**Kick-off: tracked duct dredging robot**

Contractors who clean culverts, ducts and settling basins now drain them or send divers in. They need a remotely driven tracked machine that removes silt while the water stays in. We build to order for one contractor at a time, about 50 machines a year. It is a premium product: reliability comes before price, but tooling must pay back at this volume.

**Access and handling**
- At most 1,400 mm long, 660 mm wide and 630 mm high as it enters.
- At most 450 kg, lowered by crane.
- If it fails, it is dragged out by its tether with 5 kN.

**Work**
- Clear a strip at least 480 mm wide.
- Move the working edge from 40 mm below the tracks to 180 mm above the floor, carrying 30 kg of silt.
- Pass stones up to 20 mm; keep out anything that would jam the pump.
- Deliver 35 m³/h at 3.5 bar into a 75 mm hose.
- Travel at 35 m/min, climb a 20° ramp, and stand still on it when stopped.

**Environment**
- Whole shifts under 5 m of dirty, abrasive water; IP68.
- The operator, up to 120 m away, must see the work in the dark.
- A pressed stop or a cut tether must halt all motion.

**Existing shore equipment**
- Oil at up to 25 MPa and 100 L/min, through a DN19 pressure line and a DN25 return, plus a separate drain line.
- 48 V DC, an RS-485 pair, a video pair and a stop loop, through one ten-pin connector.
- Wash water at up to 20 MPa.

**Service**
- Bearings, seals and the pump's wearing parts must be replaceable in a contractor's workshop without welding.
- Spilled oil inside the machine must not become a pressure hazard.

**Design reasoning**

**1. Start from weight, ramp and oil**

I budget 400 kg, or 3.9 kN. On a 20° ramp that pulls back with 3.9 × sin 20° = 1.3 kN; I allow 0.5 kN for dragging hoses. Under water the machine weighs only about 3 kN (estimate), so grip fails before torque does. Weight low down is therefore useful.

The pump must sit on the machine. A shore pump can only suck with atmospheric pressure, about 10 m of water, and the job asks for 35 m.

**2. Tilt hood, pump and riser as one head**

One option is a hood that lifts alone, with a rubber duct to a fixed pump. That duct would flex through 26° while carrying stones under suction. The discharge riser also stands less than 10 mm behind the hood, so a hood moving alone would strike it. I join hood, rigid duct, pump and riser into one head on two low pivots. The price is a heavier head and hoses that must follow it.

**3. Feed from both sides to the middle**

A one-way auger would deliver in front of a track, whose inner edge is 165 mm from the centre. Two opposite flights deliver to the pump between the tracks instead.

- The hood is 542 mm wide inside. The flights are 216 mm across with 87 mm pitch.
- If they ended before the right bearing housing, the flights would sweep 478 mm, 2 mm too little. The right end flight therefore reaches 3 mm further out, which makes 481 mm, and its inner corner is cut back to clear the housing.
- A motor on the auger's end would take 108 mm of width and give back 26 mm of chain case, leaving 460 mm. That misses 480 mm, so the motor sits above and drives a 10B chain, 13 teeth to 25.
- The motor gives 80 cm³ × 12 MPa / 2π = 153 N m. After the chain and losses I count on 240 N m peak and 150 N m rated.
- Chain pull at the peak is 240 / 0.0633 = 3.8 kN, against 22.2 kN to break.
- Spherical roller bearings accept 1.5° of tilt, so the hood's end plates need no facing. The right one locates the auger; the left one floats 4 mm each way.
- Three water jets loosen packed silt.

**4. Stop stones before the pump**

A grate of 33 holes, each 25 mm, lies flush in the hood's back. Its open area is 33 × 491 = 16,200 mm², 2.9 times the 84 mm pump inlet. A rubber blade on the auger wipes it once a turn. A large stone can still stall the auger; the relief opens and the operator reverses.

**5. A pump that tolerates grit**

The vanes are 136 mm across and turn at 3,900 rpm: π × 0.136 × 65 = 27.8 m/s. I estimate 37 m of head at 40 m³/h, to be tested.

At slurry density 1.3 that is 1,300 × 9.81 × 0.0111 × 37 = 5.2 kW. At 50 % efficiency the shaft needs about 26 N m. The 16 cm³ piston motor is rated at 50 N m.

The casing is a round ring channel without a cutwater to wear. It and the bearing housing are sand-cast iron, since welding such shapes 50 times a year is slow. The impeller is investment-cast 420, hardened, above a bolted wear plate. Two taper roller bearings run in oil behind a silicon carbide face seal.

**6. Lift by pulling**

Cylinders above the pivots keep clear of tracks and duct, but lift on their smaller, rod-side area.

- Need: about 95 kg of hood and silt at 0.43 m, plus 32 kg of pump at 0.10 m, is 430 N m (estimated masses).
- Available: 313 mm² × 24 MPa = 7.5 kN each. Two cylinders on their shortest lever, 107 mm, give 1,610 N m.
- A 16 mm pin sees 7,500 / 402 = 19 MPa in double shear and 3,750 × 9.5 / 402 = 89 MPa in bending.
- The 50 mm stroke tilts the head from 7.6° down to 18.0° up. Counterbalance valves hold it. They sit in a block on each cylinder: in the valve bank they would let a burst lift hose drop the head on whoever works under it. The bank's lift spool drains both lines in neutral, so that they close.

**7. Direct track drive**

The rubber tracks are 130 mm wide. A 200 cm³ orbital motor drives each ten-tooth sprocket directly, without a gearbox to seal. The ramp asks 1.84 kN / 2 × 0.089 m = 82 N m each; the motors are rated at 250 and peak at 400 N m. Sealed stainless bearings carry rollers and idlers behind triple-lip mud seals. An M16 rod sets the tension.

There is no brake. Valves stop the tracks, but internal leakage lets them creep on a slope. Each travel motor needs a spring-applied brake that holds more than 82 N m and is released only while its track's valve is open, not by the pressure that a slope keeps in the motor's lines. Only 62 mm is free between the two motors in the tub, so the fit must be checked.

**8. A heavy hull**

Box and tub displace about 56 L, which lifts 56 kg. Thin folded sheet would seal but give away grip. I weld the hull's walls from 15 and 20 mm stainless 304, which also takes threads for ports and bolts directly. Screw holes are blind or capped inside. A relief valve opens at 0.35 bar if a hose bursts inside.

**9. Hoses, cables and stopping**

- A five-section proportional valve bank on the tub floor feeds every motor and cylinder. Pump 64, tracks 28, auger 7 and lift 1 L/min take all of the 100 available.
- Different pressure and return couplers cannot be swapped.
- Hoses to the head are cut for both ends of the lift. The pump hoses are the tightest: with 55 mm of stroke the head would rise to 20.7° and bend them to about 49 mm radius, just short of the 50 mm permitted. That risks a burst, so the cylinders have 5 mm less stroke. The hoses' upper ends then stop 18 mm further forward, which eases the bend; that they keep 50 mm there is to be checked with the hoses fitted. The edge lies 540 mm ahead of the pivots and 148 mm below them, and still rises to 168 + 540 × sin 18° − 148 × cos 18° = 194 mm.
- Camera, lamp and speed sensor cables enter through three deck glands.
- Two relays in series carry all valve current, one fed by the stop loop and one held by the controller. Either opening centres every valve.

**Making**

- Plates: laser cut, bent or rolled where needed, TIG welded. The hull's sealing faces, ports and motor seats are machined after welding, because heat moves them.
- Rollers, idlers, hubs, pins and bearing housings of the auger: turned. Axles and stubs of 420: hardened and ground.
- Auger core and spray bar: sawn tube. Flights: laser cut and pressed.
- Pump: two sand castings and one investment casting, then machined.
- Lifting loops and guide loop: bent rod.
- Gaskets and wiper: laser-cut NBR. Electronics tray and cover: laser-cut aluminium. Controller board: four layers, varnished.
- Bought: tracks, motors, cylinders, valves, chain, bearings, seals, fittings, camera, lamp, converter.

**Assembly and service**

1. Weld, machine and leak test the hull.
2. Fit travel motors and wall fittings, tighten their hose ends, then add valve bank and electronics through the hatch.
3. Build the track frames, bolt them on, fit sprockets, tracks and covers.
4. Weld the head; insert the auger, close the removable left plate, fit motor and chain.
5. Build the pump on the bench and bolt it to the head.
6. Pin on head and cylinders, connect hoses, fit lamp, camera and anchor, set reliefs.

With the chain drive, the right bearing housing's screws and the left plate off, the auger shifts 27 mm to the left and comes out at the front. Its journals are pinned and renewable; its flights are welded, so worn flights mean a new auger.

**Check against the brief**

| Target | Verdict |
|---|---|
| Size | Met: about 1,245 × 594 × 590 mm over screw heads and hose elbows, each at its worst head position |
| 450 kg | Met at the 400 kg budget; to be weighed |
| Crane lifting | Load on the hull's two loops, the head's two eyes and the cylinders that hold the head to be worked out; then to be proof-tested |
| 5 kN recovery | Met for a pull straight astern: 5,000 / (40 × 20) = 6 MPa beside the anchor's eye, 5,000 × 80 / 4 / 7,125 = 14 MPa in its plate, 1.3 kN on each M12 screw |
| 480 mm strip | Met by width: the mouth takes in 542 mm and the flights sweep 481 mm; clearing at the edges to be tested |
| Edge −40 to +180 mm, 30 kg | Met: −50 to +194 mm, 430 of 1,610 N m; that the pump hoses keep 50 mm radius at the top is to be checked |
| 20 mm stones | Met at the grate: 25 mm, and the pump's narrowest passage is (84 − 30) / 2 = 27 mm; jamming to be tested |
| 35 m³/h at 3.5 bar | To be tested; little margin. If it falls short, the vanes must grow, for which the motor has torque |
| 35 m/min | Met by calculation, 40 m/min, with no oil to spare: 35 m/min takes 35 / 0.56 × 0.2 = 12.5 of each motor's 14 L/min, and the rest covers leakage |
| Climb 20° | Torque met, 82 of 250 N m; grip to be tested: under water it takes a friction of (3 × sin 20° + 0.5) / (3 × cos 20°) = 0.54, and if the ramp gives less, the tread or the hoses' drag must change |
| Stand still on the ramp | Missed: it may creep until the brakes are fitted |
| 5 m, IP68 | Lid stress about 15 MPa; sealing and wear over whole shifts to be tested |
| View and control at 120 m | To be tested |
| Stop or cut tether | On level ground provided by two relays, to be tested; on a ramp missed, since the tracks may creep |
| Workshop service | Met for the named parts: screws, nuts, circlips or press fits hold them, no welds |
| Oil inside the hull | Relief at 0.35 bar; to be tested |
| Shore equipment | Couplers, ten-pin socket and 75 mm hose tail match; pressure loss in the tether and the spray bar at 20 MPa to be tested |
| Cost | Not costed; whether the casting patterns, the impeller's wax mould and the flights' press tool pay back at 50 machines a year has to be worked out before they are ordered |

The pump hoses' bend radius is the first item for an endurance test.

**Open points**

The model below doesn't have the track brakes yet. Their size, their place between the travel motors and the valves that release them have to be worked out: no release without them.

design.py (build123d, millimetres) builds the pieces and their assembly, and ends with product, the parts list, where each made piece names the folder of its shop programs. Its other words: bodies: what moves as one, the first standing still; joins: how the copies of a body hold; joints: a tree, each at 0 in the pose drawn; loops: pins that close a linkage; couples: gears, screws, belts and cables; rolls: how it runs on the floor; cables: drawn only; order: each copy with the way it comes from, and how far; show: about six seconds of the product at work; along: threaded on before the wire is fixed; digs: goes into the ground; yearly: how many are made in a year; spec: the ratings, loads, sizes and flows of such a product; drives: what moves each axis; tools: tool points with their payload. Part 1 of 5:

FILE: design.py
"""Tracked duct dredging robot. x runs from the hood's lip to the stern; the robot's left side is -y."""
import math
from functools import cache

from build123d import *


LEFT, RIGHT = SIDES = (-1, 1)
UP, DOWN, AHEAD, ASTERN = (0, 0, 1), (0, 0, -1), (-1, 0, 0), (1, 0, 0)
ON_BASE = (Align.CENTER, Align.CENTER, Align.MIN)
CLEAR = {3: 3.4, 4: 4.5, 5: 5.5, 6: 6.6, 8: 9, 10: 11, 12: 13.5, 16: 17.5}  # ISO 273 medium
EDGE = 0.5  # lead-in chamfer
TIGHT = 0.015  # interference under a bearing ring that turns: ISO 286 m5 on shafts, N7 in wheels
LOOSE = 0.4  # play of a laser-cut hole on what it slips over

# Hull: a box over the tracks, on a tub between them. No screw hole opens into it: each is blind, or capped inside.
LENGTH = 1225  # from the hood's lip to the end of the tether anchor
BOW_X = 567
BOX_L, BOX_HALF = 459, 235
BOX_Z, DECK_Z = 237, 360  # underside and top of the box
TUB_L, TUB_HALF, TUB_Z = 493, 150, 35
TUB_T, BOX_T = 20, 15  # plates
HOLE_CAP_D, HOLE_CAP_T = 32, 3  # welded over the inner ends of the M12 holes, with the seam well off the thread
BOX_IN, TUB_IN = BOX_HALF - BOX_T, TUB_HALF - TUB_T
BOX_H, TUB_H = DECK_Z - BOX_Z, BOX_Z - TUB_Z
DECK_L = BOX_L - TUB_T - BOX_T
DECK_X = BOW_X + TUB_T + DECK_L / 2
FLOOR_L, FLOOR_X, FLOOR_Z = TUB_L - 2 * TUB_T, BOW_X + TUB_L / 2, TUB_Z + TUB_T
WING_Z = BOX_Z + BOX_T  # the box's floor over each track
# When the hull is welded, the mill faces its coaming, cuts the travel motors' seats and a spot face at each port, and taps them all.
SPOT_T, SPOT_D = 1, {12: 22, 16: 30, 20: 36, 33: 50}  # depth, and diameter by thread

LID_X, LID_L, LID_W = 812, 292, 400
LID_T, LID_R = 10, 6
LID_INSET, LID_ROWS = 9, (6, 7)  # its screws
COAMING_W, COAMING_T = 22, 10
RUN_OUT_D, RUN_OUT_L = 8, 5  # pockets in the deck, for the tap that comes through the coaming
GASKET_T, SQUEEZE = 2, 0.4
LID_Z = DECK_Z + COAMING_T + GASKET_T - SQUEEZE
LID_HOLES = [((i / (LID_ROWS[0] - 1) - 0.5) * (LID_L - 2 * LID_INSET), (j / (LID_ROWS[1] - 1) - 0.5) * (LID_W - 2 * LID_INSET))
             for i in range(LID_ROWS[0]) for j in range(LID_ROWS[1]) if i in (0, LID_ROWS[0] - 1) or j in (0, LID_ROWS[1] - 1)]

LOOP_X, LOOP_Y = 988, 203  # lifting loops
LOOP_D, LOOP_R, LOOP_LEG = 8, 14, 16
LOOP_SUNK, LOOP_HOLE = 14, 8.2
ANCHOR_Z, ANCHOR_PITCH = 150, (150, 80)  # tether anchor
ANCHOR_W, ANCHOR_H, ANCHOR_T = 190, 120, 15
TONGUE_T, TONGUE_W = 20, 160
TONGUE_R, TONGUE_EYE = 35, 30
TONGUE_L = LENGTH - BOW_X - TUB_L - ANCHOR_T

# Tracks: rubber track 130 x 56 x 31, driven at the rear
TRACK_Y, TRACK_W = 230, 130
TRACK_PITCH, TRACK_LINKS, SPROCKET_TEETH = 56, 31, 10
IDLER_X, AXLE_Z = 392, 105
BELT_IN, BELT_OUT, TREAD_R = 83, 95, 105  # radii of the belt on its wheels
WHEELBASE = (TRACK_LINKS - SPROCKET_TEETH) * TRACK_PITCH / 2
SPROCKET_X = IDLER_X + WHEELBASE
HORN_H, HORN_Y, HORN_W = 12, 15, 10  # guide horns inside the belt

SPROCKET_T, TOOTH_TIP_R = 15, 92
TOOTH_ROOT_W, TOOTH_TIP_W = 20, 9
HUB_Y, HUB_L, HUB_D = 207, 43, 56
HUB_FLANGE_D, HUB_BOLT_R, HUB_BOLTS = 96, 38, 6
HUB_FLANGE_T = TRACK_Y - SPROCKET_T / 2 - HUB_Y
HUB_WASHER = (21, 45, 6)  # bore, outside, thickness
TRAVEL_SHAFT, TRAVEL_PILOT, TRAVEL_L = 32, 92, 118  # travel motor
TRAVEL_FLANGE, TRAVEL_FLANGE_T, TRAVEL_BOLTS = 112, 15, 86
TRAVEL_PORTS, TRAVEL_PORT_Z, TRAVEL_TAP = (-50, -90), 40, 15
TRAVEL_SEAT, TRAVEL_SEAT_R, PILOT_PLAY = 116, 15, 0.1

FRAME_GAP, FRAME_T = 80, 12  # two plates with the wheels between them
FRAME_FROM, FRAME_TO = -22, 492  # from the idler's axis
FRAME_H, FRAME_NOSE = 130, 70
FRAME_OUT = TRACK_Y + FRAME_GAP / 2 + FRAME_T
BOSSES = [(250, 34), (290, -4), (396, -4), (452, 34)]  # they hold the frame off the tub
BOSS_D, BOSS_BORE, BOSS_GRIP = 36, 20, 62
BOSS_L = FRAME_OUT - TUB_HALF

ROLLER_D, TOP_ROLLER_X = 70, 343
ROLLER_W, ROLLER_WAIST, ROLLER_TREAD = 78, 44, 17
ROLLER_FIRST, ROLLER_PITCH = 133, 105
ROLLER_DROP = BELT_IN - ROLLER_D / 2
ROLLERS = [(ROLLER_FIRST + k * ROLLER_PITCH, -ROLLER_DROP) for k in range(4)] + [(TOP_ROLLER_X, ROLLER_DROP)]
IDLER_W, IDLER_RIM_W, IDLER_HUB_D = 58, 18, 70
IDLER_SHOULDER_D, IDLER_SHOULDER_W = 138, 50
SEAL_W, SEAL_SEAT, SEAL_GRIP = 7, 10.5, 0.1  # mud seals, on hardened and ground lands; the seat takes a circlip too
LIP_GRIP = 0.3  # by which the land spreads each lip
BEARINGS = {"6202": (15, 35, 11), "6204": (20, 47, 14), "22206": (30, 62, 20)}
WHEEL_CLIPS = {"6202": (30.2, 37, 1.5, 5), "6204": (40.6, 49.5, 1.75, 7)}  # DIN 472: inside, groove, thickness, gap
CLIP_PLAY = 0.3  # between a circlip's groove and what it keeps

FORK_GAP, FORK_T, FORK_H = 59, 10, 40  # the idler's fork, which a threaded rod pushes forward
FORK_REACH, FORK_TAIL_H, TENSION_ROD_L = 88, 22, 150  # its tail is slim enough to pass over the first roller
FORK_BAR_T, FORK_BAR_H = 20, 36
SLIDE_FROM, SLIDE_L, SLIDE_H = 10, 40, 24  # a block, welded at its ends to each leg, runs in a slot of the frame
SLACKEN = 22  # the idler goes back by this much to free the track, and 15 forward to tighten it
SLOT_W, SLOT_END = SLIDE_H + 2 * LOOSE, SLIDE_FROM + SLIDE_L + SLACKEN
BULKHEAD_X, BULKHEAD_T, BULKHEAD_H = 188, 15, 46
SPANNER_SLOT, SPANNER_OFF = (14, 60), 10  # a 24 spanner reaches each tension nut through the frame

COVER_H, COVER_T, COVER_DROP = 146, 3, 5
COVER_FOLD_Z, COVER_FOLD = 54, 25  # above that height its edge is bent inward, by that angle
COVER_GAP, SPACER_D = 6, 16
COVER_Y = FRAME_OUT + COVER_GAP + COVER_T / 2
COVER_HOLES = [(x, z) for x in (195, 480) for z in (-15, 11)]
COVER_HANGER, COVER_HANGER_D = (-66, 2), 3

# Hood and auger, measured from the auger's axis
AUGER_X, AUGER_Z = 112, 145
HOOD_R, HOOD_END = 125, {LEFT: 280, RIGHT: 262}  # the right end leaves room for the chain case within the tracks' width
HOOD_W, HOOD_Y = HOOD_END[RIGHT] + HOOD_END[LEFT], (HOOD_END[RIGHT] - HOOD_END[LEFT]) / 2
HOOD_T, END_T = 4, 6  # shell and end plates
HOOD_LEAN, HOOD_TOP_L = 9, 90  # the flat top rises toward the front
RIM_BOLT_R, RIM_BOLT_AHEAD = 110, 67
RIM_T, RIM_W = 8, 20
RAISED_REAR, RAISED_FOOT, RAISED_R, RAISED_L = (54, 225), 30, 28, 115  # the right plate's part above the hood
RAISED_HOLE_R, RAISED_HOLE_D, RAISED_HOLE_TURNS = 66, 3, (137, 185)  # round the auger motor

# The inlet grate: a plate with 33 round holes, 2.9 times the pump's inlet, welded into a window of the shell and flush with its inside.
# What passes it passes the pump's eye (27), vanes (32) and volute (30).
GRATE_HOLE, GRATE_PITCH, GRATE_ROWS = 25, 30, (7, 6, 7, 6, 7)
GRATE_AT, GRATE_ARC, GRATE_STEP = -32, 64, 12  # its middle, its span and the step from row to row, in degrees round the hood
GRATE_W, GRATE_T = 214, 8
WINDOW_R, WINDOW_PLAY = 2, 0.2

# Flights and tube stay elastic when a stone stalls the auger at its relief: 240 N m, or 3.3 kN along the axis at the rim.
FLIGHT_R, FLIGHT_T, FLIGHT_PITCH = 108, 6, 87
FLIGHT_START, FLIGHT_PHASE = 53, 160  # from the middle; degrees round the auger
FLIGHTS, FLIGHT_ARC = 3, {LEFT: 256, RIGHT: 248}  # pressed segments a side
END_FLIGHT_MORE = 12.5  # degrees by which the last one on the right is longer, so that the flights sweep 481
TUBE_D, TUBE_WALL = 63.5, 5
FLIGHT_IN, FLIGHT_GAP = TUBE_D / 2 + 0.2, 0.6  # with the root gaps of the welds, in mm and in degrees
PADDLE_T = 8  # welded to the tube and to both flights
# A rubber blade sweeps the whole grate once a turn, and throws rags and stones over the top and out at the front.
WIPER_TURN, WIPER_W, WIPER_ARM_R = 235, 206, 96  # it stands that many degrees from the paddle, where the flights have parted
BLADE_T, BLADE_FROM, BLADE_WEAR = 8, 70, 6  # its slots let it be set out as it wears
STRIP_W, STRIP_T, WIPER_BOLTS, WIPER_PITCH = 20, 4, 4, 56

# The auger runs in two spherical roller bearings, which bear 1.5 degrees of tilt in the welded end plates.
# The right one locates it; the left one floats, for the hood's length of +-3.
AUGER_BEARING, AUGER_FLOAT = "22206", {LEFT: 4, RIGHT: 0}
HOUSING_BOLTS = 56
HOUSING_D, HOUSING_SEAL_D, HOUSING_SHOULDER = 100, 47, 14
HOUSING_L = {side: HOUSING_SHOULDER + BEARINGS[AUGER_BEARING][2] + 2 * AUGER_FLOAT[side] for side in SIDES}
RELIEF_D, RELIEF_T = 54, 1.5  # shoulder and end plate touch the outer ring only
NOSE_D, NOSE_L, NOSE_GAP = 55, 10, 2  # each housing's nose runs in a recess of the auger's hub, as a labyrinth before the seal
HOUSING_RING, HOUSING_STEP = (91, 2.5), 2  # an O-ring on a step seals each against its end plate
# A hub is welded into each end of the tube; both are then bored in line, and take the pinned, renewable stubs.
AUGER_HUB_L, AUGER_HUB_SPIGOT = 44, 12
STUB_LAND, CROSS_PIN, CROSS_PIN_AT = 35, (12, 60), 18
CROSS_PIN_WALL, CROSS_PIN_TAPER, CROSS_PIN_SLOT = 2.5, 2.2, 1.4  # ISO 8752 spring pin, closed to the size of its hole
TUBE_TO_NOSE = {side: AUGER_HUB_L - NOSE_L + NOSE_GAP + AUGER_FLOAT[side] for side in SIDES}
TUBE_END = {side: HOOD_END[side] - HOUSING_L[side] - TUBE_TO_NOSE[side] for side in SIDES}
STUB_SHOULDER = {side: TUBE_TO_NOSE[side] + HOUSING_SHOULDER + AUGER_FLOAT[side] for side in SIDES}  # from the tube's end
STUB_HEX, HEX_PLAY = 25.4, 0.15  # the one-inch hexagon of farm augers

CHAIN_PITCH, CHAIN_ROLLER, CHAIN_TOOTH_W = 15.875, 10.16, 9.1  # ISO 606 10B-1
CHAIN_PLATE, CHAIN_PIN = 14.7, (5.08, 19.6)  # it is riveted endless, and goes on with both sprockets
CHAIN_LINKS, AUGER_TEETH, MOTOR_TEETH, CHAIN_C = 42, 25, 13, 176
CHAIN_R = {teeth: CHAIN_PITCH / 2 / math.sin(math.pi / teeth) for teeth in (AUGER_TEETH, MOTOR_TEETH)}
CHAIN_HUB_D, CHAIN_HUB_L = 42, 30
CASE_IN, CASE_WALL = (75, 44), 11  # radii of the chain case, which is sealed and packed with grease
CASE_T, CASE_GASKET_T, CASE_COVER_T = 19, 4, 4  # the case is faced after welding
CASE_Y, CASE_ROOM = HOOD_END[RIGHT] + END_T, CASE_T + CASE_GASKET_T - 1.5 * SQUEEZE
CHAIN_Y = CASE_Y + CASE_ROOM / 2
CHAIN_CLIP_Y = CHAIN_Y + CHAIN_TOOTH_W / 2 + CLIP_PLAY
# A set screw pushes a shoe on the front strand; its 15 mm of travel take up 1 mm of error in the centres and 1.3 % of wear.
# In reverse that strand pulls, and presses 2.5 kN on the shoe: so it is of hardened steel, and the chain's rollers run on its rail.
SHOE_AT, SHOE_PUSH = 92, 24.7  # along the strand, and how far it bends it
SHOE_R, SHOE_W, SHOE_H, SHOE_T = 40, 44, 19, 20
RAIL_W, RAIL_H, RAIL_ROOT, SHOE_WEB = 8.6, 10, 1, 12  # the rail lies between the chain's inner plates
SHOE_SCREW, SHOE_SOCKET, CASE_WAIST, CASE_FLAT = (8, 45), 8.2, 66, 50
SHOE_NUT, SHOE_RING, SHOE_SPOT = (13, 8.5), (11, 2.5), 17  # the lock nut's ring seals on the thread and on a spot face

SAE_PILOT, SAE_BOLTS = 82.55, 106.4  # SAE A two-bolt flange
SAE_R, SAE_L, SAE_EAR, SAE_T = 47.5, 130, 22, 10.5
SAE_LEAN, PAD_T, SAE_SCREW = 12, 12, 10
PAD_BORE = SAE_PILOT + 0.3  # in pad and end plate alike: they are welded on one plug
SAE_RING, SAE_GROOVE = (84, 2), (5.4, 1.6)  # O-ring, and its groove in the flange
AUGER_MOTOR_L, AUGER_MOTOR_BODY = 108, (80, 82, 15)  # width, height and corner radius
AUGER_MOTOR_SEAM, AUGER_MOTOR_NECK = 42, 84  # the ends of its bearing housing and of its gear set, from the flange's seat
SPLINES, SPLINE, SPLINE_PLAY = 6, (21, 25, 5), 0.2  # ISO 14: core, outside and width
END_FACE, END_FACE_AT = (56, 44), (-3, -6)  # of its end cover, which slopes to the gear set on three sides
END_BOLTS, END_BOLT_D, END_BOLT_SUNK = 56, 20, 9
PORT_BLOCK, PORT_BLOCK_AT, AUGER_PORT_PITCH = (22, 52, 32), (-31, -3), 28
RATING_PLATE, RATING_AT, RIVETS_AT, RIVET_PITCH = (15, 32), (15, -2), (-12, -2), 27
END_PLUG_D, END_PLUG_AT = 14, (2, 28)

SPRAY_X, SPRAY_Z = 53, 301
SPRAY_D, SPRAY_HALF = 18, HOOD_W / 2 - 5
SPRAY_DIP, NOZZLE_PITCH, INLET_Y = 40, 246, -126  # from the hood's middle
STUB_D, STUB_L = 14, 14
SPRAY_WALL, STUB_SPIGOT, STUB_BORE = 2.5, 8, 5
G18 = (9.73, 0.907)  # ISO 228 G1/8
TAB_Y, TAB_W, TAB_T, TAB_H = 91, 44, 3, 26  # the spray bar's brackets
TAB_FOOT, TAB_HOLE, TAB_PITCH = 32, 21, 26

# Lift: the hood, its arms and the pump tilt as one head
PIVOT_X, PIVOT_Z = 540, 168
ARM_Y, ARM_T, ARM_BOSS_R = 124, 15, 22
BUSH_D, BUSH_L = 22, 7
BUSH_GRIP, BUSH_BORE = 0.07, 16.1  # the bore closes to about 16.04 as the bush is pressed in
BUSH_FLANGE_D, BUSH_FLANGE_T = 30, 2.5

CYLINDER_Y, CYLINDER_Z, LUG_PIN = 203, 281, (214, 276)
CYLINDER_L = math.dist((PIVOT_X, CYLINDER_Z), LUG_PIN)
BARREL_D, BARREL_FROM, BARREL_TO = 38, 18, 166  # from the rear pin
CYLINDER_PORTS = (34, 141)
ROD_D, EYE_R, EYE_W = 25, 16, 20
BORE_D, BORE_FROM, PISTON_L = 32, 31, 20
STROKE, STROKE_IN = 50, 35  # in all, and still to go in; more would bend the pump's hoses too tightly
LIFT_VALVE, LIFT_VALVE_CAPS = (74, 28, 44), (40, 6)  # the counterbalance valves' block on each barrel, its height from the barrel's axis; pitch and height of its caps


def lift_angle(length):
    """The head's angle with that distance between a cylinder's pins."""
    post, lever = CYLINDER_Z - PIVOT_Z, math.dist((PIVOT_X, PIVOT_Z), LUG_PIN)
    drawn, moved = (math.acos((post ** 2 + lever ** 2 - span ** 2) / (2 * post * lever)) for span in (CYLINDER_L, length))
    return math.degrees(drawn - moved)


LIFT_RANGE = [round(lift_angle(CYLINDER_L - STROKE_IN + out), 1) for out in (STROKE, 0)]  # the ends of the stroke are the stops

PIN_HEAD_D, PIN_HEAD_T = 20, 5
PIN_D, PIN_PLAY = 16, 0.08  # before plating
CLEVIS_T, CLEVIS_GAP = 8, 21
CLEVIS_R, CLEVIS_H = 17, 78
PIN_GRIP = CLEVIS_GAP + 2 * CLEVIS_T
LUG_R, LUG_FROM, LUG_TO = 17.5, 83, 41  # its boss, and its foot in degrees round the hood; the back edge is undercut from the boss to the foot
LUG_EYE, LUG_EYE_R, LUG_SLOT = (175, 305), 18, (25, 18)
LUG_THROAT, RIB_FROM = {"outer": 5, "inner": 12}, 20  # the height of each lug's rib at the foot, and where it is full
RIB_H, RIB_TO, RIB_RUN, RIB_TOE = 22, -75, 30, 3  # lugs and arms run on round the hood's back as ribs, and taper out
ARM_REACH, ARM_FOOT, ARM_TOP = 64, -50, 4  # the arm's ends on the shell in degrees, and its top edge

PUMP_DECK_Z, PUMP_DECK_T, PUMP_DECK_END = 122, 10, 520
DECK_KNEE, DECK_RISE, DECK_BEND = 305, 30, 15  # its front is bent up, and meets the hood above the grate
DUCT_HALF, DUCT_T, DUCT_Z = 52, 4, 24  # from the grate to the pump's inlet
DUCT_KNEE, DUCT_SLANT, DUCT_BEND = 320, 35, 6  # it starts as wide as the arms allow, and narrows from here
DUCT_END, DUCT_R, INLET_D = 486, 40, 84

# Slurry pump; heights from the middle of the volute
PUMP_X, PUMP_Z = 438, 168
CASING_R, CASING_TOP = 88, 36  # the joint with the bearing housing
EARS, EAR_FIRST, EAR_R = 6, 50, 89
EAR_D, EAR_BLEND = 20, 20
BELLY_R, SHOULDER_Z, SHOULDER_R = 108, (18, 12), 8  # the shoulder slopes from the joint's band out to the belly
BELLY_Z, BELLY_ROUND = -27, 18
CASING_BASE, BASE_R, CASING_FOOT = -38, 84, PUMP_DECK_Z - PUMP_Z
FOOT_PAD, FOOT_BOLTS, FOOT_TAP = (98, 160, 30), (48, 136), 14
VOLUTE_R, VOLUTE_TOP = 98, 9  # a ring channel of round section, as slurry pumps have, with no cutwater to wear
VOLUTE_FLOOR, VOLUTE_ROOF = -29, 25
SPIGOT_D, SPIGOT_PLAY = 150, 0.2
OUTLET_X, OUTLET_Y = -115, 62
OUTLET_BORE, OUTLET_D = 46, 60
OUTLET_FLANGE, OUTLET_FLANGE_T, OUTLET_BOLTS = (94, 66), 23, (76, 38)

IMPELLER_D, IMPELLER_TOP, SHROUD_T = 140, 23, 10
IMPELLER_HUB_D, IMPELLER_HUB_L = 36, 31
IMPELLER_WASHER = (13, 30, 5)  # bore, outside, thickness
VANES, VANE_T, VANE_IN, VANE_WRAP = 4, 6, 36, 60
WEAR_T, WEAR_GAP, WEAR_BOLTS = 8, 1, (110, 44)  # the liner under the vanes

BARREL_R = 48  # the bearing housing
COVER_FLANGE_T = 7
DOME_R, DOME_Z, DOME_ROUND = 78, 55, 8
STEP_R, STEP_Z = 58, (60, 66)  # a step between dome and barrel
BUTTON_D, BUTTON_R, BUTTON_TURN, BUTTON_Z = 18, 67, 278, 58  # a cast pad on the dome
SQUARE, SQUARE_R, SQUARE_Z = 100, 12, 129  # its motor flange
MOTOR_Z, MOTOR_TURN = 155, 25
MOTOR_PILOT, MOTOR_BOLT_R, MOTOR_FLANGE_T = 80, 51.5, 16  # ISO 3019-2 80B4
MOTOR_R, MOTOR_KNEE, MOTOR_LEAN = 41, 45, 12
MOTOR_TOP, MOTOR_PORT_Y = 122, 24

PUMP_SHAFT, PUMP_STUB = 25, 20
SHAFT_TOP, SHAFT_THREAD_L = 113, 23
SHAFT_COLLAR_Z, SHAFT_COLLAR_D = 83, 32
FACE_SEAL_L, SEAT_D, SEAT_T, BOOT_GRIP = 23, 40, 7.5, 0.3  # the face seal and the squeeze of its rubber
# Two taper roller bearings, with 48 between their load centres: a 30205 on the shaft, and a 30207 on the sleeve that is pressed on it.
TAPER, TAPER_Z = (25, 52, 16.25), 62
UPPER, UPPER_Z = (35, 72, 18.25), 138
SHIM = (56, UPPER[1], 1)  # DIN 988; its thickness is chosen to leave the bearings 0 to 0.03 of end float
SLEEVE_L, SLEEVE_COLLAR = 63, (44, 6)
PILOT_RING, PILOT_GROOVE = (79, 2.5), (84, MOTOR_Z - 6, 3.3)  # seals the oil bath round the motor's pilot
FILLER_Z, FILLER_TURN, FILLER, FILLER_L = 112, 70, (10, 1), 8  # DIN 906 M10 x 1 plug; the pump lies on its side to take a measured 125 ml of oil, so that a fifth of the bath stays air
DRAIN_Z, DRAIN_TURN, DRAIN_BOSS, DRAIN_BORE = 58, 80, (20, 81), 6  # a second plug, at the bottom of the bath
GUIDE_D, GUIDE_R, GUIDE_BEND = 6, 20, 130  # a wire loop beside the barrel
GUIDE_TURN, GUIDE_Z, GUIDE_LEGS = MOTOR_TURN + 90, 82, (29, 37)  # its legs lie on a boss of the barrel and on a side of the motor flange
GUIDE_FOOT, GUIDE_HOLE, GUIDE_BOSS, GUIDE_TAP = 14, 6, 18, 11  # each end is pressed flat, and takes an M5 screw

FLANGE_T, ELBOW_R = 10, 51
PIPE_D, PIPE_WALL = 60.3, 3  # DN50 pipe
CAMLOCK_D, CAMLOCK_TAIL_D, CAMLOCK_TURN = 82, 75, 218
CAMLOCK_NECK, CAMLOCK_BODY_L, CAMLOCK_L = 18, 54, 122
CAMLOCK_NOSE, CAMLOCK_BORE = 63, 47  # EN 14420-7 DN50

# Camera and lamp
CAMERA_AT = (591, -195, 438)
CAMERA_D, CAMERA_BEZEL_D = 58, 70
CAMERA_NOSE, CAMERA_TAIL = 34, 28  # from its tilt axis
BASE_L, BASE_W, BASE_H = 73, 76, 37
BASE_SLANT, SHEET_T = 12, 3
BASE_VENT, BASE_VENT_D = (-26, -29), 4
GROMMET_AT = (622, -200)
BASE_AT = (BOW_X + 1 + BASE_L / 2, CAMERA_AT[1] + 1, DECK_Z + BASE_H)
LAMP_AT = (451, -111, 393)
LAMP_D, LAMP_NOSE, LAMP_TAIL = 62, 35, 42
SHELF_T, SHELF_R = 6, 5  # the lamp's shelf lies on the pump motor's flange, under two of its bolts
SHELF_Z = PUMP_Z + MOTOR_Z + MOTOR_FLANGE_T + SHELF_T
SHELF_EAR, SHELF_SCALLOP = 9, MOTOR_R + 3.5  # round each bolt, and round the motor
SHELF_NOTCH_AT, SHELF_NOTCH_D = (31, 43), 28  # from the lamp's middle; it passes a pump hose's end at the top of the lift
FORK_INSIDE, FORK_TOP, FORK_CORNER = 64, 10, 6
CAMERA_FORK_W, LAMP_FORK_W = 16, 42
LAMP_SLOT_R, LAMP_SLOT_W, LAMP_SLOT_ARC = 11, 4, 70  # a curved slot under each of the lamp's pivots
FORK_BOLTS = 28
WAVE_WASHER, WAVE_GAP = (6.4, 12, 0.5), 0.7  # DIN 137 M6, drawn flat
BLOCK_AT = (419, -120, 307)  # the check valve in the pump motor's drain line
BLOCK_L, BLOCK_W = 36, 24
BLOCK_FOOT, BLOCK_BOLTS, BLOCK_BOLT_Y = (24, 30, 5), 14, 19  # it hangs under the lamp's shelf

# Oil lines: DIN 2353 24 degree cone fittings 8L, 12L and 20S. Thread, across flats, hose, bore, elbow radius, ferrule length
# The hoses are compact 25 MPa types DN5, DN10 and DN16, which may be bent to radii of 30, 50 and 100.
FITTINGS = {"small": (14, 19, 10, 5, 13, 24), "large": (18, 22, 16, 10, 17, 28), "main": (30, 36, 24, 16, 0, 38)}
STUD_L, HEX_T, FINE = 13, 8, 1.5
NUT_GRIP, NUT_TOP = 9, 6
WALL_THREAD, CONE_PITCH = {"small": 16, "large": 20, "main": 33}, {"small": FINE, "large": FINE, "main": 2}
LIFT_UNIONS = [(-130, 266), (-162, 270), (164, 286), (126, 320)]  # y and z on the bow: cap end and rod end of each cylinder
AUGER_UNIONS, DRAIN_UNION = [(110, 236), (98, 266)], (-4, 258)
BOW_UNIONS = LIFT_UNIONS + AUGER_UNIONS + [DRAIN_UNION]
# The pump's hoses drop into two elbows close to the bow, where they pass between motor and lamp at the top of the lift.
BOW_ELBOWS, BOW_ELBOW_LEAN = [(-46, 271), (-84, 303)], (0, 16)
BOW_ELBOW_AXIS, BOW_ELBOW_FOOT, BOW_ELBOW_NUT = 17, 12, 6
GLAND_X, GLAND_Y, GLAND_PITCH = 630, -116, 58  # on the open deck, with room for a spanner all round each
GLANDS = [(GLAND_X, GLAND_Y + k * GLAND_PITCH) for k in range(3)]  # for the camera, the lamp and the speed sensor
# Pressure and return have couplers of different sizes and kinds, which can't be swapped.
# Should the return be shut, a relief on its tee blows off outside at 2.5 MPa, which the bank's tank gallery and the motors' seals bear.
MAIN_PORTS = [(-32, 312), (32, 312)]  # y and z on the stern
TEE_L, TEE_BRANCH, TEE_BRANCH_AT, TEE_THREAD, TEE_TAP = 74, 30, 38, 27, 16
DRAIN_COUPLER, CONNECTOR = (-104, 305), (104, 305)
# Oil from a failed hose leaves the hull by a valve that opens at 0.35 bar; its knob vents the hull before the lid is taken off.
HULL_VALVE, HULL_VALVE_BORE = (170, 305), 25
BILGE_AT, BILGE_PLUG = (0, 66), (16, 12)  # an ISO 9974-4 plug drains the tub

VALVE_X, VALVE_HALF, VALVE_H, VALVE_END = 812, 66, 75, 5
VALVE_BOLTS, VALVE_GRIP = (208, 112), 70  # its screws go down through the end sections
# Sections from the front: length, fitting, y of each port. The lift has its A ports outermost, for both cap ends, and its B ports between them.
VALVE_PORTS = {"auger": (34, "small", (36, 0)), "lift": (34, "small", (-54, -18, 54, 18)), "pump": (44, "large", (48, 4)),
               "inlet": (54, "main", (-32, 32)), "left": (34, "small", (-54, -18)), "right": (34, "small", (36, 0))}

# Electrics
TRAY_AT = (850, -134)
TRAY_L, TRAY_W, TRAY_T = 164, 86, 2
TRAY_BOLTS = [(x, y) for x in (-50, 50) for y in (-34, -10)]
BOARD_L, BOARD_W, BOARD_T = 156, 80, 1.6
BOARD_BOLTS, STANDOFF_H, STANDOFF_HOLE = (74, 72), 8, 4.2
BOARD_HOLES = [(i * BOARD_BOLTS[0], j * BOARD_BOLTS[1] / 2) for i in (-1, 0, 1) for j in (-1, 1)]
BOARD_POSTS = [BOARD_HOLES[k] for k in (0, 3, 4)]  # three of its screws are posts, which carry a splash cover
POST_H, BOARD_COVER_H = 40, 49
BOARD_PLUGS = {"supply": (66, 12), "tether": (66, -16), "valves": (-34, 32), "lamp": (-68, -4), "camera": (-68, -20),
               "speed": (-68, 12), "probe": (18, 32), "video": (42, 32)}
CONVERTER_AT, CONVERTER = (870, 150), (96, 52, 30)
VIDEO_AT, VIDEO, MODULE_EAR = (745, 150), (60, 40, 22), 7
PROBE_AT, PROBE_REACH, PROBE_H = (700, -108), 26, 30


def polar(r, degrees, centre=(0, 0)):
    return centre[0] + r * math.cos(math.radians(degrees)), centre[1] + r * math.sin(math.radians(degrees))


def ring_of(r, count, first=0):
    return [polar(r, first + k * 360 / count) for k in range(count)]


def grid_of(length, width, centre=(0, 0)):
    return [(centre[0] + i * length / 2, centre[1] + j * width / 2) for i in (-1, 1) for j in (-1, 1)]


def moved_by(points, dx=0, dy=0):
    return [(x + dx, y + dy) for x, y in points]


def tangent(point, centre, r, side):
    """Where a line from the point touches the circle."""
    bearing = math.atan2(point[1] - centre[1], point[0] - centre[0]) + side * math.acos(r / math.dist(point, centre))
    return polar(r, math.degrees(bearing), centre)


def on_hood(z):
    """The x at which the back of the hood passes the height z."""
    return AUGER_X + math.sqrt(HOOD_R ** 2 - (z - AUGER_Z) ** 2)


def hood_top(r, ahead):
    """A point on the hood's flat top, or under it."""
    return polar(ahead, 180 - HOOD_LEAN, polar(r, 90 - HOOD_LEAN))


def facing(at, z_dir, x_dir=None):
    return Plane(origin=at, z_dir=z_dir, x_dir=x_dir).location


def outward(side, x, y, z):
    """At y from the middle on that side; the piece's z points outward and its y up."""
    return facing((x, side * y, z), (0, side, 0), (-side, 0, 0))


def inward(side, x, y, z):
    return outward(-side, x, -y, z)


def upright(x, y, z, thickness):
    """A plate that stands along the robot, with its middle plane at y."""
    return Pos(x, y + thickness / 2, z) * Rot(90, 0, 0)


def across(x, z=0):
    """A plate that stands across the robot, from x toward the stern."""
    return facing((x, 0, z), ASTERN, (0, 1, 0))


def holes(points, d):
    with Locations(*points):
        Circle(d / 2, mode=Mode.SUBTRACT)


def blind_holes(places, d, depth):
    """Tapped holes, drawn at the thread's diameter; each goes down from its place."""
    with Locations(*places):
        Cylinder(d / 2, depth, align=(Align.CENTER, Align.CENTER, Align.MAX), mode=Mode.SUBTRACT)


def countersinks(points, top, d):
    """Seats for ISO 10642 heads."""
    with Locations(*[(x, y, top) for x, y in points]):
        Cone(d / 2, 1.12 * d, 0.62 * d, align=(Align.CENTER, Align.CENTER, Align.MAX), mode=Mode.SUBTRACT)


def section(*points):
    """Half the section of a round piece, as (radius, z)."""
    with BuildSketch(Plane.XZ) as sketch:
        with BuildLine():
            Polyline(*points, close=True)
        make_face()
    return sketch.sketch


def steps(*rounds, start=0, bore=False):
    """The outline of a shaft or a bore from (diameter, end z) in turn; ends and outside corners are chamfered."""
    points, way = [], -1 if bore else 1
    for k, (d, end) in enumerate(rounds):
        r = d / 2
        stands_out = [not 0 <= j < len(rounds) or way * (d - rounds[j][0]) > 3 * EDGE for j in (k - 1, k + 1)]
        points += [(r - way * EDGE, start), (r, start + EDGE)] if stands_out[0] else [(r, start)]
        points += [(r, end - EDGE), (r - way * EDGE, end)] if stands_out[1] else [(r, end)]
        start = end
    return points


def turned(outside, inside=None):
    return section(*outside, *(inside[::-1] if inside else [(0, outside[-1][1]), (0, outside[0][1])]))


def groove(d, z, width, from_d):
    revolve(section((d / 2, z), (from_d / 2, z), (from_d / 2, z + width), (d / 2, z + width)), mode=Mode.SUBTRACT)


def plain_ring(bore, outside, height):
    with BuildPart() as ring:
        Cylinder(outside / 2, height, align=ON_BASE)
        Hole(bore / 2)
    return ring.part


def hexagon(flats, z=0):
    with BuildSketch(Plane.XY.offset(z)) as sketch:
        RegularPolygon(flats / 2, 6, major_radius=False)
    return sketch.sketch


# Parallel keys, DIN 6885 A, by shaft: width, height, length, depth in the shaft, depth in the hub
KEYS = {20: (6, 6, 28, 3.5, 2.8), 32: (10, 8, 36, 5, 3.3)}


def key_seat(shaft, z):
    return facing((shaft / 2 - KEYS[shaft][3], 0, z), ASTERN, UP)


def shaft_keyway(shaft, z):
    with BuildSketch(Plane(key_seat(shaft, z))) as sketch:
        SlotOverall(KEYS[shaft][2], KEYS[shaft][0])
    extrude(sketch.sketch, amount=shaft, mode=Mode.SUBTRACT)


def hub_keyway(shaft):
    Box(shaft / 2 + KEYS[shaft][4], KEYS[shaft][0], 200, align=(Align.MIN, Align.CENTER, Align.CENTER), mode=Mode.SUBTRACT)


# ---------------------------------------------------------------- hull

TRAVEL_AT = (SPROCKET_X - BOW_X - TUB_T, AXLE_Z - TUB_Z)
TUB_BOSS_HOLES = moved_by(BOSSES, IDLER_X - BOW_X - TUB_T, AXLE_Z - TUB_Z)
TUB_MOTOR_HOLES = grid_of(TRAVEL_BOLTS, TRAVEL_BOLTS, TRAVEL_AT)
VALVE_HOLES, PROBE_HOLE = grid_of(*VALVE_BOLTS, (VALVE_X - FLOOR_X, 0)), (PROBE_AT[0] - FLOOR_X, PROBE_AT[1])
ANCHOR_HOLES = grid_of(*ANCHOR_PITCH)
LOOP_HOLES = [(LOOP_X - DECK_X + k * LOOP_R, s * LOOP_Y) for s in SIDES for k in (-1, 1)]
WING_Y = (BOX_IN + TUB_IN) / 2
TRAY_HOLES = moved_by(TRAY_BOLTS, *TRAY_AT)
MODULE_HOLES = [(at[0] + k * (size[0] / 2 + MODULE_EAR), at[1]) for at, size in ((CONVERTER_AT, CONVERTER), (VIDEO_AT, VIDEO)) for k in (-1, 1)]
WING_HOLES = {LEFT: moved_by(TRAY_HOLES, -DECK_X, WING_Y), RIGHT: moved_by(MODULE_HOLES, -DECK_X, -WING_Y)}
WING_TAP, FLOOR_TAP = 10, 14.5  # depth of the blind threads
RUN_OUTS = moved_by(LID_HOLES, LID_X - DECK_X)
# The ports of each plate, by thread and pitch
SMALL_PORT, LARGE_PORT, MAIN_PORT = ((WALL_THREAD[size], CONE_PITCH[size]) for size in ("small", "large", "main"))
BOW_PORTS = {SMALL_PORT: moved_by(BOW_UNIONS, 0, -TUB_Z), LARGE_PORT: moved_by(BOW_ELBOWS, 0, -TUB_Z)}
DECK_PORTS = {(12, FINE): moved_by(GLANDS, -DECK_X)}
BOX_STERN_PORTS = {port: moved_by(points, 0, -BOX_Z) for port, points in ((MAIN_PORT, [*MAIN_PORTS, HULL_VALVE]), (LARGE_PORT, [CONNECTOR]), (SMALL_PORT, [DRAIN_COUPLER]))}
TUB_STERN_PORTS = {(BILGE_PLUG[0], FINE): moved_by([BILGE_AT], 0, -TUB_Z)}


def spot_faced(ports, outside, wall):
    """Threads through a wall, each in a spot face on its outside."""
    for (d, _), points in ports.items():
        places = [Pos(x, y) * outside for x, y in points]
        blind_holes(places, d, wall)
        blind_holes(places, SPOT_D[d], SPOT_T)


def make_bow_plate():
    with BuildPart() as plate:
        with BuildSketch():
            with Locations((0, TUB_H / 2)):
                Rectangle(2 * TUB_HALF, TUB_H)
            with Locations((0, TUB_H + BOX_H / 2)):
                Rectangle(2 * BOX_IN, BOX_H)
        extrude(amount=TUB_T)
        spot_faced(BOW_PORTS, Rot(180, 0, 0), TUB_T)
    return plate.part


def tub_side(side):
    outside = Pos(0, 0, TUB_T) if side == LEFT else Rot(180, 0, 0)
    with BuildPart() as plate:
        with BuildSketch():
            Rectangle(TUB_L - TUB_T, TUB_H, align=Align.MIN)
            holes([TRAVEL_AT], TRAVEL_PILOT)
            holes(TUB_BOSS_HOLES, 12)
        extrude(amount=TUB_T)
        with BuildSketch(Plane(Pos(TRAVEL_AT) * outside)):
            RectangleRounded(TRAVEL_SEAT, TRAVEL_SEAT, TRAVEL_SEAT_R)
        extrude(amount=-SPOT_T, mode=Mode.SUBTRACT)
        blind_holes([Pos(x, y) * outside for x, y in TUB_MOTOR_HOLES], 10, SPOT_T + TRAVEL_TAP)
    return plate.part


def make_left_tub_side():
    return tub_side(LEFT)


def make_right_tub_side():
    return tub_side(RIGHT)


def make_hole_cap():
    with BuildPart() as cap:
        Cylinder(HOLE_CAP_D / 2, HOLE_CAP_T, align=ON_BASE)
    return cap.part


def make_tub_floor():
    with BuildPart() as plate:
        Box(FLOOR_L, 2 * TUB_IN, TUB_T, align=ON_BASE)
        blind_holes([(x, y, TUB_T) for x, y in VALVE_HOLES], 8, FLOOR_TAP)
        blind_holes([(*PROBE_HOLE, TUB_T)], 4, WING_TAP)
    return plate.part


def make_tub_stern():
    with BuildPart() as plate:
        with BuildSketch():
            with Locations((0, TUB_H / 2)):
                Rectangle(2 * TUB_IN, TUB_H)
            holes(moved_by(ANCHOR_HOLES, 0, ANCHOR_Z - TUB_Z), 12)
        extrude(amount=TUB_T)
        spot_faced(TUB_STERN_PORTS, Pos(0, 0, TUB_T), TUB_T)
    return plate.part


def make_stern_strip():
    with BuildPart() as plate:
        Box(TUB_L - TUB_T - BOX_L + BOX_T, 2 * TUB_IN, BOX_T, align=(Align.MIN, Align.CENTER, Align.MIN))
    return plate.part


def wing(side):
    with BuildPart() as plate:
        Box(DECK_L, BOX_IN - TUB_IN, BOX_T, align=ON_BASE)
        blind_holes([(x, y, BOX_T) for x, y in WING_HOLES[side]], 4, WING_TAP)
    return plate.part


def make_left_wing():
    return wing(LEFT)


def make_right_wing():
    return wing(RIGHT)


def make_box_side():
    with BuildPart() as plate:
        Box(BOX_L, BOX_H, BOX_T, align=Align.MIN)
    return plate.part


def make_box_stern():
    with BuildPart() as plate:
        with BuildSketch():
            with Locations((0, BOX_H / 2)):
                Rectangle(2 * BOX_IN, BOX_H)
        extrude(amount=BOX_T)
        spot_faced(BOX_STERN_PORTS, Pos(0, 0, BOX_T), BOX_T)
    return plate.part


def hatch():
    RectangleRounded(LID_L - 2 * COAMING_W, LID_W - 2 * COAMING_W, LID_R, mode=Mode.SUBTRACT)


def make_deck():
    with BuildPart() as plate:
        with BuildSketch():
            Rectangle(DECK_L, 2 * BOX_IN)
            with Locations((LID_X - DECK_X, 0)):
                hatch()
            holes(LOOP_HOLES, LOOP_HOLE)
        extrude(amount=BOX_T)
        spot_faced(DECK_PORTS, Pos(0, 0, BOX_T), BOX_T)
        blind_holes([(x, y, BOX_T) for x, y in RUN_OUTS], RUN_OUT_D, RUN_OUT_L)
    return plate.part


def lid_plate(thickness, hole, is_open):
    with BuildPart() as plate:
        with BuildSketch():
            RectangleRounded(LID_L, LID_W, LID_R)
            holes(LID_HOLES, hole)
            if is_open:
                hatch()
        extrude(amount=thickness)
    return plate.part


def make_coaming():
    return lid_plate(COAMING_T, 6, True)


def make_lid_gasket():
    return lid_plate(GASKET_T, CLEAR[6], True)


def make_lid():
    return lid_plate(LID_T, CLEAR[6], False)


def make_lifting_loop():
    with BuildPart() as loop:
        with BuildLine(Plane.XZ):
            Line((-LOOP_R, 0), (-LOOP_R, LOOP_LEG))
            ThreePointArc((-LOOP_R, LOOP_LEG), (0, LOOP_LEG + LOOP_R), (LOOP_R, LOOP_LEG))
            Line((LOOP_R, LOOP_LEG), (LOOP_R, 0))
        with BuildSketch():
            with Locations((-LOOP_R, 0)):
                Circle(LOOP_D / 2)
        sweep()
    return loop.part

def make_clevis_plate():
    foot = (BOW_X - PIVOT_X, CLEVIS_H / 2)
    x, y = tangent(foot, (0, 0), CLEVIS_R, 1)
    with BuildPart() as plate:
        with BuildSketch():
            with BuildLine():
                Polyline((x, -y), (foot[0] - 4, -foot[1]), (foot[0], -foot[1]), foot, (foot[0] - 4, foot[1]), (x, y))
                ThreePointArc((x, y), (-CLEVIS_R, 0), (x, -y))
            make_face()
            holes([(0, 0)], PIN_D)
        extrude(amount=CLEVIS_T)
    return plate.part


def make_pivot_plate():
    foot = (BOW_X - PIVOT_X, CLEVIS_R - CLEVIS_H)
    x, y = tangent(foot, (0, 0), CLEVIS_R, -1)
    with BuildPart() as plate:
        with BuildSketch():
            with BuildLine():
                Polyline((x, y), (foot[0] - 4, foot[1]), foot, (foot[0], CLEVIS_R), (0, CLEVIS_R))
                ThreePointArc((0, CLEVIS_R), (-CLEVIS_R, 0), (x, y))
            make_face()
            holes([(0, 0)], PIN_D)
        extrude(amount=CLEVIS_T)
    return plate.part


def make_anchor_plate():
    with BuildPart() as plate:
        with BuildSketch():
            RectangleRounded(ANCHOR_W, ANCHOR_H, 12)
            holes(ANCHOR_HOLES, CLEAR[12])
        extrude(amount=ANCHOR_T)
    return plate.part


def make_anchor_tongue():
    eye = (TONGUE_L - TONGUE_R, 0)
    x, y = tangent((0, TONGUE_W / 2), eye, TONGUE_R, -1)
    with BuildPart() as plate:
        with BuildSketch():
            with BuildLine():
                Polyline((x, y), (0, TONGUE_W / 2), (0, -TONGUE_W / 2), (x, -y))
                ThreePointArc((x, -y), (TONGUE_L, 0), (x, y))
            make_face()
            holes([eye], TONGUE_EYE)
        extrude(amount=TONGUE_T)
    return plate.part


# ---------------------------------------------------------------- camera and lamp mounts

BASE_HOLES = [(CAMERA_AT[0] - BASE_AT[0], CAMERA_AT[1] - BASE_AT[1] + k * FORK_BOLTS / 2) for k in (-1, 1)]
BASE_CABLE_HOLE = (GROMMET_AT[0] - BASE_AT[0], GROMMET_AT[1] - BASE_AT[1])
BASE_RELIEF, BASE_SEAM, BASE_CABLE_D = 1, 0.5, 12  # between the bends and between the flanges at a corner
SHELF_FORK_HOLES = [(0, k * FORK_BOLTS / 2) for k in (-1, 1)]
BLOCK_HOLES = [(k * BLOCK_BOLTS / 2, BLOCK_BOLT_Y) for k in (-1, 1)]
SHELF_BLOCK_HOLES = moved_by(BLOCK_HOLES, BLOCK_AT[0] - LAMP_AT[0], BLOCK_AT[1] - LAMP_AT[1])
SHELF_MOTOR = (PUMP_X - LAMP_AT[0], -LAMP_AT[1])
SHELF_MOTOR_HOLES = moved_by(ring_of(MOTOR_BOLT_R, 4, 45 + MOTOR_TURN)[2:], *SHELF_MOTOR)
CAMERA_FORK_H, LAMP_FORK_H = CAMERA_AT[2] - BASE_AT[2], LAMP_AT[2] - SHELF_Z


def channel(plane, width, height, thickness):
    """The section of a U, bent at a radius of one thickness; its web lies on the origin."""
    with BuildSketch(plane) as sketch:
        RectangleRounded(width, 3 * height, 2 * thickness, align=(Align.CENTER, Align.MIN))
        with Locations((0, thickness)):
            RectangleRounded(width - 2 * thickness, 3 * height, thickness, align=(Align.CENTER, Align.MIN), mode=Mode.SUBTRACT)
        Rectangle(width, height, align=(Align.CENTER, Align.MIN), mode=Mode.INTERSECT)
    return sketch.sketch


def make_camera_base():
    corner = 2 * SHEET_T + BASE_RELIEF
    with BuildPart() as base:  # the top lies at z = 0; the inboard side is open for the camera's cable
        extrude(channel(Plane((0, BASE_W / 2, 0), (1, 0, 0), (0, 1, 0)), BASE_L, BASE_H, SHEET_T), amount=-(BASE_W - SHEET_T - BASE_SEAM))
        with BuildSketch(Plane.YZ):
            Polygon((BASE_W / 2, -corner), (BASE_W / 2 - BASE_SLANT, -BASE_H), (BASE_W / 2, -BASE_H), align=None)
        extrude(amount=BASE_L, both=True, mode=Mode.SUBTRACT)
        with Locations(*[(k * BASE_L / 2, -BASE_W / 2, 0) for k in (-1, 1)]):
            Box(2 * corner, 2 * corner, 2 * corner, mode=Mode.SUBTRACT)
        with Locations((0, -BASE_W / 2, 0)):
            Box(BASE_L - 2 * corner, 4 * SHEET_T, 2 * corner, mode=Mode.SUBTRACT)
        with BuildPart(mode=Mode.PRIVATE) as side:
            extrude(channel(Plane((0, 0, 0), (0, 1, 0), (-1, 0, 0)), BASE_W, BASE_H, SHEET_T), amount=BASE_L / 2 - corner, both=True)
            with Locations((0, -BASE_W / 2, -BASE_H)):
                Box(BASE_L, SHEET_T, BASE_H - corner, align=(Align.CENTER, Align.MIN, Align.MIN))
            split(bisect_by=Plane.XZ)
        add(side.part)
        blind_holes([(x, y, 0) for x, y in BASE_HOLES], CLEAR[5], SHEET_T)
        blind_holes([(*BASE_CABLE_HOLE, 0)], BASE_CABLE_D, SHEET_T)
        blind_holes([outward(LEFT, BASE_VENT[0], BASE_W / 2, BASE_VENT[1])], BASE_VENT_D, SHEET_T)
    return base.part


def lamp_slot(pivot, below=-90):
    with BuildSketch() as sketch:
        with BuildLine(mode=Mode.PRIVATE) as arc:
            CenterArc(pivot, LAMP_SLOT_R, below - LAMP_SLOT_ARC / 2, LAMP_SLOT_ARC)
        SlotArc(arc.edge(), LAMP_SLOT_W)
    return sketch.sketch


def fork(width, height, slotted=False):
    """A U that takes a camera or lamp between its cheeks; height is that of the tilt axis."""
    with BuildPart() as part:
        extrude(channel(Plane.YZ, FORK_INSIDE + 2 * SHEET_T, height + FORK_TOP, SHEET_T), amount=width / 2, both=True)
        fillet(part.edges().filter_by(Axis.Y).group_by(Axis.Z)[-1], FORK_CORNER)
        with BuildSketch(Plane.XZ):
            with Locations((0, height)):
                Circle(CLEAR[6] / 2)
            if slotted:
                add(lamp_slot((0, height)))
        extrude(amount=FORK_INSIDE, both=True, mode=Mode.SUBTRACT)
        blind_holes([(x, y, SHEET_T) for x, y in SHELF_FORK_HOLES], CLEAR[5], SHEET_T)
    return part.part


def make_camera_fork():
    return fork(CAMERA_FORK_W, CAMERA_FORK_H)


def make_lamp_fork():
    return fork(LAMP_FORK_W, LAMP_FORK_H, slotted=True)


def make_lamp_shelf():
    pitch, half = math.dist(*SHELF_MOTOR_HOLES), FORK_BOLTS / 2 + SHELF_EAR
    with BuildPart() as plate:
        with BuildSketch():
            with Locations((0, -half)):  # under the fork
                RectangleRounded(LAMP_FORK_W, SHELF_MOTOR[1] + half - MOTOR_R / 2, SHELF_R, align=(Align.CENTER, Align.MIN))
            with Locations((SHELF_BLOCK_HOLES[0][0] - BLOCK_FOOT[0] / 2 + BLOCK_BOLTS / 2, SHELF_BLOCK_HOLES[0][1] + SHELF_R)):  # over the drain valve
                RectangleRounded(2 * BLOCK_FOOT[0], BLOCK_FOOT[1], SHELF_R, align=(Align.MIN, Align.MAX))
            with Locations(Pos(SHELF_MOTOR) * Rot(0, 0, MOTOR_TURN) * Pos(0, -SQUARE / 2)):  # on the motor's flange
                RectangleRounded(pitch + 2 * SHELF_EAR, (SQUARE - pitch) / 2 + SHELF_EAR, SHELF_EAR - 1, align=(Align.CENTER, Align.MIN))
            holes([SHELF_MOTOR], 2 * SHELF_SCALLOP)
            holes([SHELF_NOTCH_AT], SHELF_NOTCH_D)
            holes(SHELF_MOTOR_HOLES, CLEAR[8])
            holes(SHELF_FORK_HOLES, 5)
            holes(SHELF_BLOCK_HOLES, 4)
        extrude(amount=SHELF_T)
    return plate.part


# ---------------------------------------------------------------- track units

HUB_HOLES = ring_of(HUB_BOLT_R, HUB_BOLTS, 30)
AXLE_TAP = 20


def make_frame_plate():
    half = [(FRAME_FROM, FRAME_NOSE / 2), (ROLLER_FIRST - 60, FRAME_H / 2), (FRAME_TO, FRAME_H / 2)]
    with BuildPart() as plate:
        with BuildSketch() as sketch:
            Polygon(*[(x, -y) for x, y in half], *half[::-1], align=None)
            fillet(sketch.vertices(), 12)
            RectangleRounded(2 * SLOT_END + 6, SLOT_W, 3, mode=Mode.SUBTRACT)  # open at the front, for the fork's slides
            with Locations((BULKHEAD_X - SPANNER_OFF, 0), (BULKHEAD_X + BULKHEAD_T + SPANNER_OFF, 0)):
                RectangleRounded(*SPANNER_SLOT, 4, mode=Mode.SUBTRACT)
            holes(ROLLERS, CLEAR[8])
            holes(BOSSES, BOSS_D + LOOSE)
            holes(COVER_HOLES, 6)
        extrude(amount=FRAME_T)
    return plate.part


def make_frame_boss():
    with BuildPart() as boss:
        revolve(turned(steps((BOSS_D, BOSS_L)), [*steps((CLEAR[12], BOSS_L), bore=True)[:2], (CLEAR[12] / 2, BOSS_GRIP), (BOSS_BORE / 2, BOSS_GRIP), *steps((BOSS_BORE, BOSS_L), bore=True)[2:]]))
    return boss.part


def make_frame_bulkhead():
    with BuildPart() as plate:
        with BuildSketch():
            Rectangle(FRAME_GAP, BULKHEAD_H)
            holes([(0, 0)], CLEAR[16])
        extrude(amount=BULKHEAD_T)
    return plate.part


def make_fork_bar():
    half = [(-FORK_GAP / 2, FORK_TAIL_H / 2), (-ROLLER_WAIST / 2 + 2, FORK_TAIL_H / 2), (5 - FORK_BAR_H / 2, FORK_BAR_H / 2)]
    half += [(-x, y) for x, y in half[::-1]]
    with BuildPart() as bar:
        with BuildSketch():
            Polygon(*[(x, -y) for x, y in half], *half[::-1], align=None)
            holes([(0, 0)], 16)
        extrude(amount=FORK_BAR_T)
    return bar.part


def make_fork_leg():
    tail = (FORK_REACH + FORK_BAR_T, FORK_TAIL_H / 2)
    x, y = tangent(tail, (0, 0), FORK_H / 2, 1)
    with BuildPart() as leg:
        with BuildSketch():
            with BuildLine():
                Polyline((x, -y), (tail[0], -tail[1]), tail, (x, y))
                ThreePointArc((x, y), (-FORK_H / 2, 0), (x, -y))
            make_face()
            holes([(0, 0)], CLEAR[10])
        extrude(amount=FORK_T)
    return leg.part


def make_fork_slide():
    with BuildPart() as slide:
        with BuildSketch():
            RectangleRounded(SLIDE_L, SLIDE_H, 3)
        extrude(amount=FORK_T)
    return slide.part


def bearing_span(width, bearing):
    """From the middle of a wheel to the shoulder behind each bearing."""
    return width / 2 - SEAL_SEAT - BEARINGS[bearing][2]


def wheel_bore(width, bearing):
    span, seat = bearing_span(width, bearing), BEARINGS[bearing][1]
    return steps((seat - TIGHT, -span), (seat - 6, span), (seat - TIGHT, width / 2), start=-width / 2, bore=True)


def clip_grooves(width, bearing):
    """Diameter, start and width of the groove for the circlip outside each bearing."""
    _, d, thickness, _ = WHEEL_CLIPS[bearing]
    start, wide = width / 2 - SEAL_SEAT + CLIP_PLAY / 2, thickness + 0.1
    return [(d, start, wide), (d, -start - wide, wide)]


def make_roller():
    waist = ROLLER_W / 2 - ROLLER_TREAD
    with BuildPart() as roller:
        revolve(turned(steps((ROLLER_D, -waist), (ROLLER_WAIST, waist), (ROLLER_D, ROLLER_W / 2), start=-ROLLER_W / 2), wheel_bore(ROLLER_W, "6202")))
        for seat in clip_grooves(ROLLER_W, "6202"):
            groove(*seat, BEARINGS["6202"][0])
    return roller.part


def make_idler():
    rounds = [(IDLER_HUB_D, -IDLER_SHOULDER_W / 2), (IDLER_SHOULDER_D, -IDLER_RIM_W / 2), (2 * BELT_IN, IDLER_RIM_W / 2), (IDLER_SHOULDER_D, IDLER_SHOULDER_W / 2), (IDLER_HUB_D, IDLER_W / 2)]
    with BuildPart() as idler:
        revolve(turned(steps(*rounds, start=-IDLER_W / 2), wheel_bore(IDLER_W, "6204")))
        for seat in clip_grooves(IDLER_W, "6204"):
            groove(*seat, BEARINGS["6204"][0])
    return idler.part


def axle(length, width, bearing, thread, stock):
    """stock is left on the seats, which are ground."""
    span, d = bearing_span(width, bearing), BEARINGS[bearing][0]
    with BuildPart() as part:
        revolve(turned(steps((d + stock, -span), (d + 5, span), (d + stock, length / 2), start=-length / 2)))
        blind_holes([Pos(0, 0, length / 2), Rot(180, 0, 0) * Pos(0, 0, length / 2)], thread, AXLE_TAP)
    return part.part


def make_roller_axle(stock=0):
    return axle(FRAME_GAP, ROLLER_W, "6202", 8, stock)


def make_idler_axle(stock=0):
    return axle(FORK_GAP, IDLER_W, "6204", 10, stock)


def make_sprocket():
    root = BELT_IN - 3
    with BuildPart() as sprocket:
        with BuildSketch() as sketch:
            Circle(BELT_IN)
            with PolarLocations(0, SPROCKET_TEETH, start_angle=90):
                Polygon((root, -TOOTH_ROOT_W / 2 - 1), (TOOTH_TIP_R, -TOOTH_TIP_W / 2), (TOOTH_TIP_R, TOOTH_TIP_W / 2), (root, TOOTH_ROOT_W / 2 + 1), align=None)
            fillet(sketch.vertices().filter_by(lambda v: math.hypot(v.X, v.Y) > BELT_IN + 1), 3)
            holes([(0, 0)], HUB_D + LOOSE)
            holes(HUB_HOLES, CLEAR[8])
        extrude(amount=SPROCKET_T)
    return sprocket.part


def make_sprocket_hub():
    with BuildPart() as hub:
        revolve(turned(steps((HUB_FLANGE_D, HUB_FLANGE_T), (HUB_D, HUB_L)), steps((TRAVEL_SHAFT, HUB_L), bore=True)))
        hub_keyway(TRAVEL_SHAFT)
        blind_holes([(x, y, HUB_FLANGE_T) for x, y in HUB_HOLES], 8, HUB_FLANGE_T)
    return hub.part


def cover_part(keep):
    """The flat of a track cover, below or above its fold."""
    with BuildSketch() as sketch:
        with Locations((WHEELBASE / 2, -COVER_DROP)):
            SlotCenterToCenter(WHEELBASE, COVER_H)
        holes(COVER_HOLES, CLEAR[6])
        holes([COVER_HANGER], COVER_HANGER_D)
        split(bisect_by=Plane((0, COVER_FOLD_Z, 0), z_dir=(0, 1, 0)), keep=keep)
    return sketch.sketch


def track_cover(side):
    panel, edge = cover_part(Keep.BOTTOM), cover_part(Keep.TOP)
    fold = Axis((0, COVER_FOLD_Z, COVER_T / 2 + side * 1.5 * COVER_T), (side, 0, 0))
    with BuildPart() as cover:
        extrude(panel, amount=COVER_T, dir=UP)
        revolve(cover.faces().sort_by(Axis.Y)[-1], fold, COVER_FOLD)
        add(extrude(edge, amount=COVER_T, dir=UP, mode=Mode.PRIVATE).rotate(fold, COVER_FOLD))
    return cover.part


def make_left_track_cover():
    return track_cover(LEFT)


def make_right_track_cover():
    return track_cover(RIGHT)


def make_cover_spacer():
    return plain_ring(CLEAR[6], SPACER_D, COVER_GAP)


def make_hub_washer():
    return plain_ring(*HUB_WASHER)


# ---------------------------------------------------------------- hood

RIM_HOLES = [hood_top(RIM_BOLT_R, RIM_BOLT_AHEAD), *[polar(RIM_BOLT_R, a) for a in (90 - HOOD_LEAN, 45, 0, -45, -90)], (-RIM_BOLT_AHEAD, -RIM_BOLT_R)]
HOUSING_HOLES = ring_of(HOUSING_BOLTS / math.sqrt(2), 4, 45 - HOOD_LEAN)
HOUSING_TAPS, HOUSING_TAP = ring_of(HOUSING_BOLTS / math.sqrt(2), 4, 45), 18
DRIVE_AT = (0, CHAIN_C)
SAE_HOLES = ring_of(SAE_BOLTS / 2, 2, -SAE_LEAN)
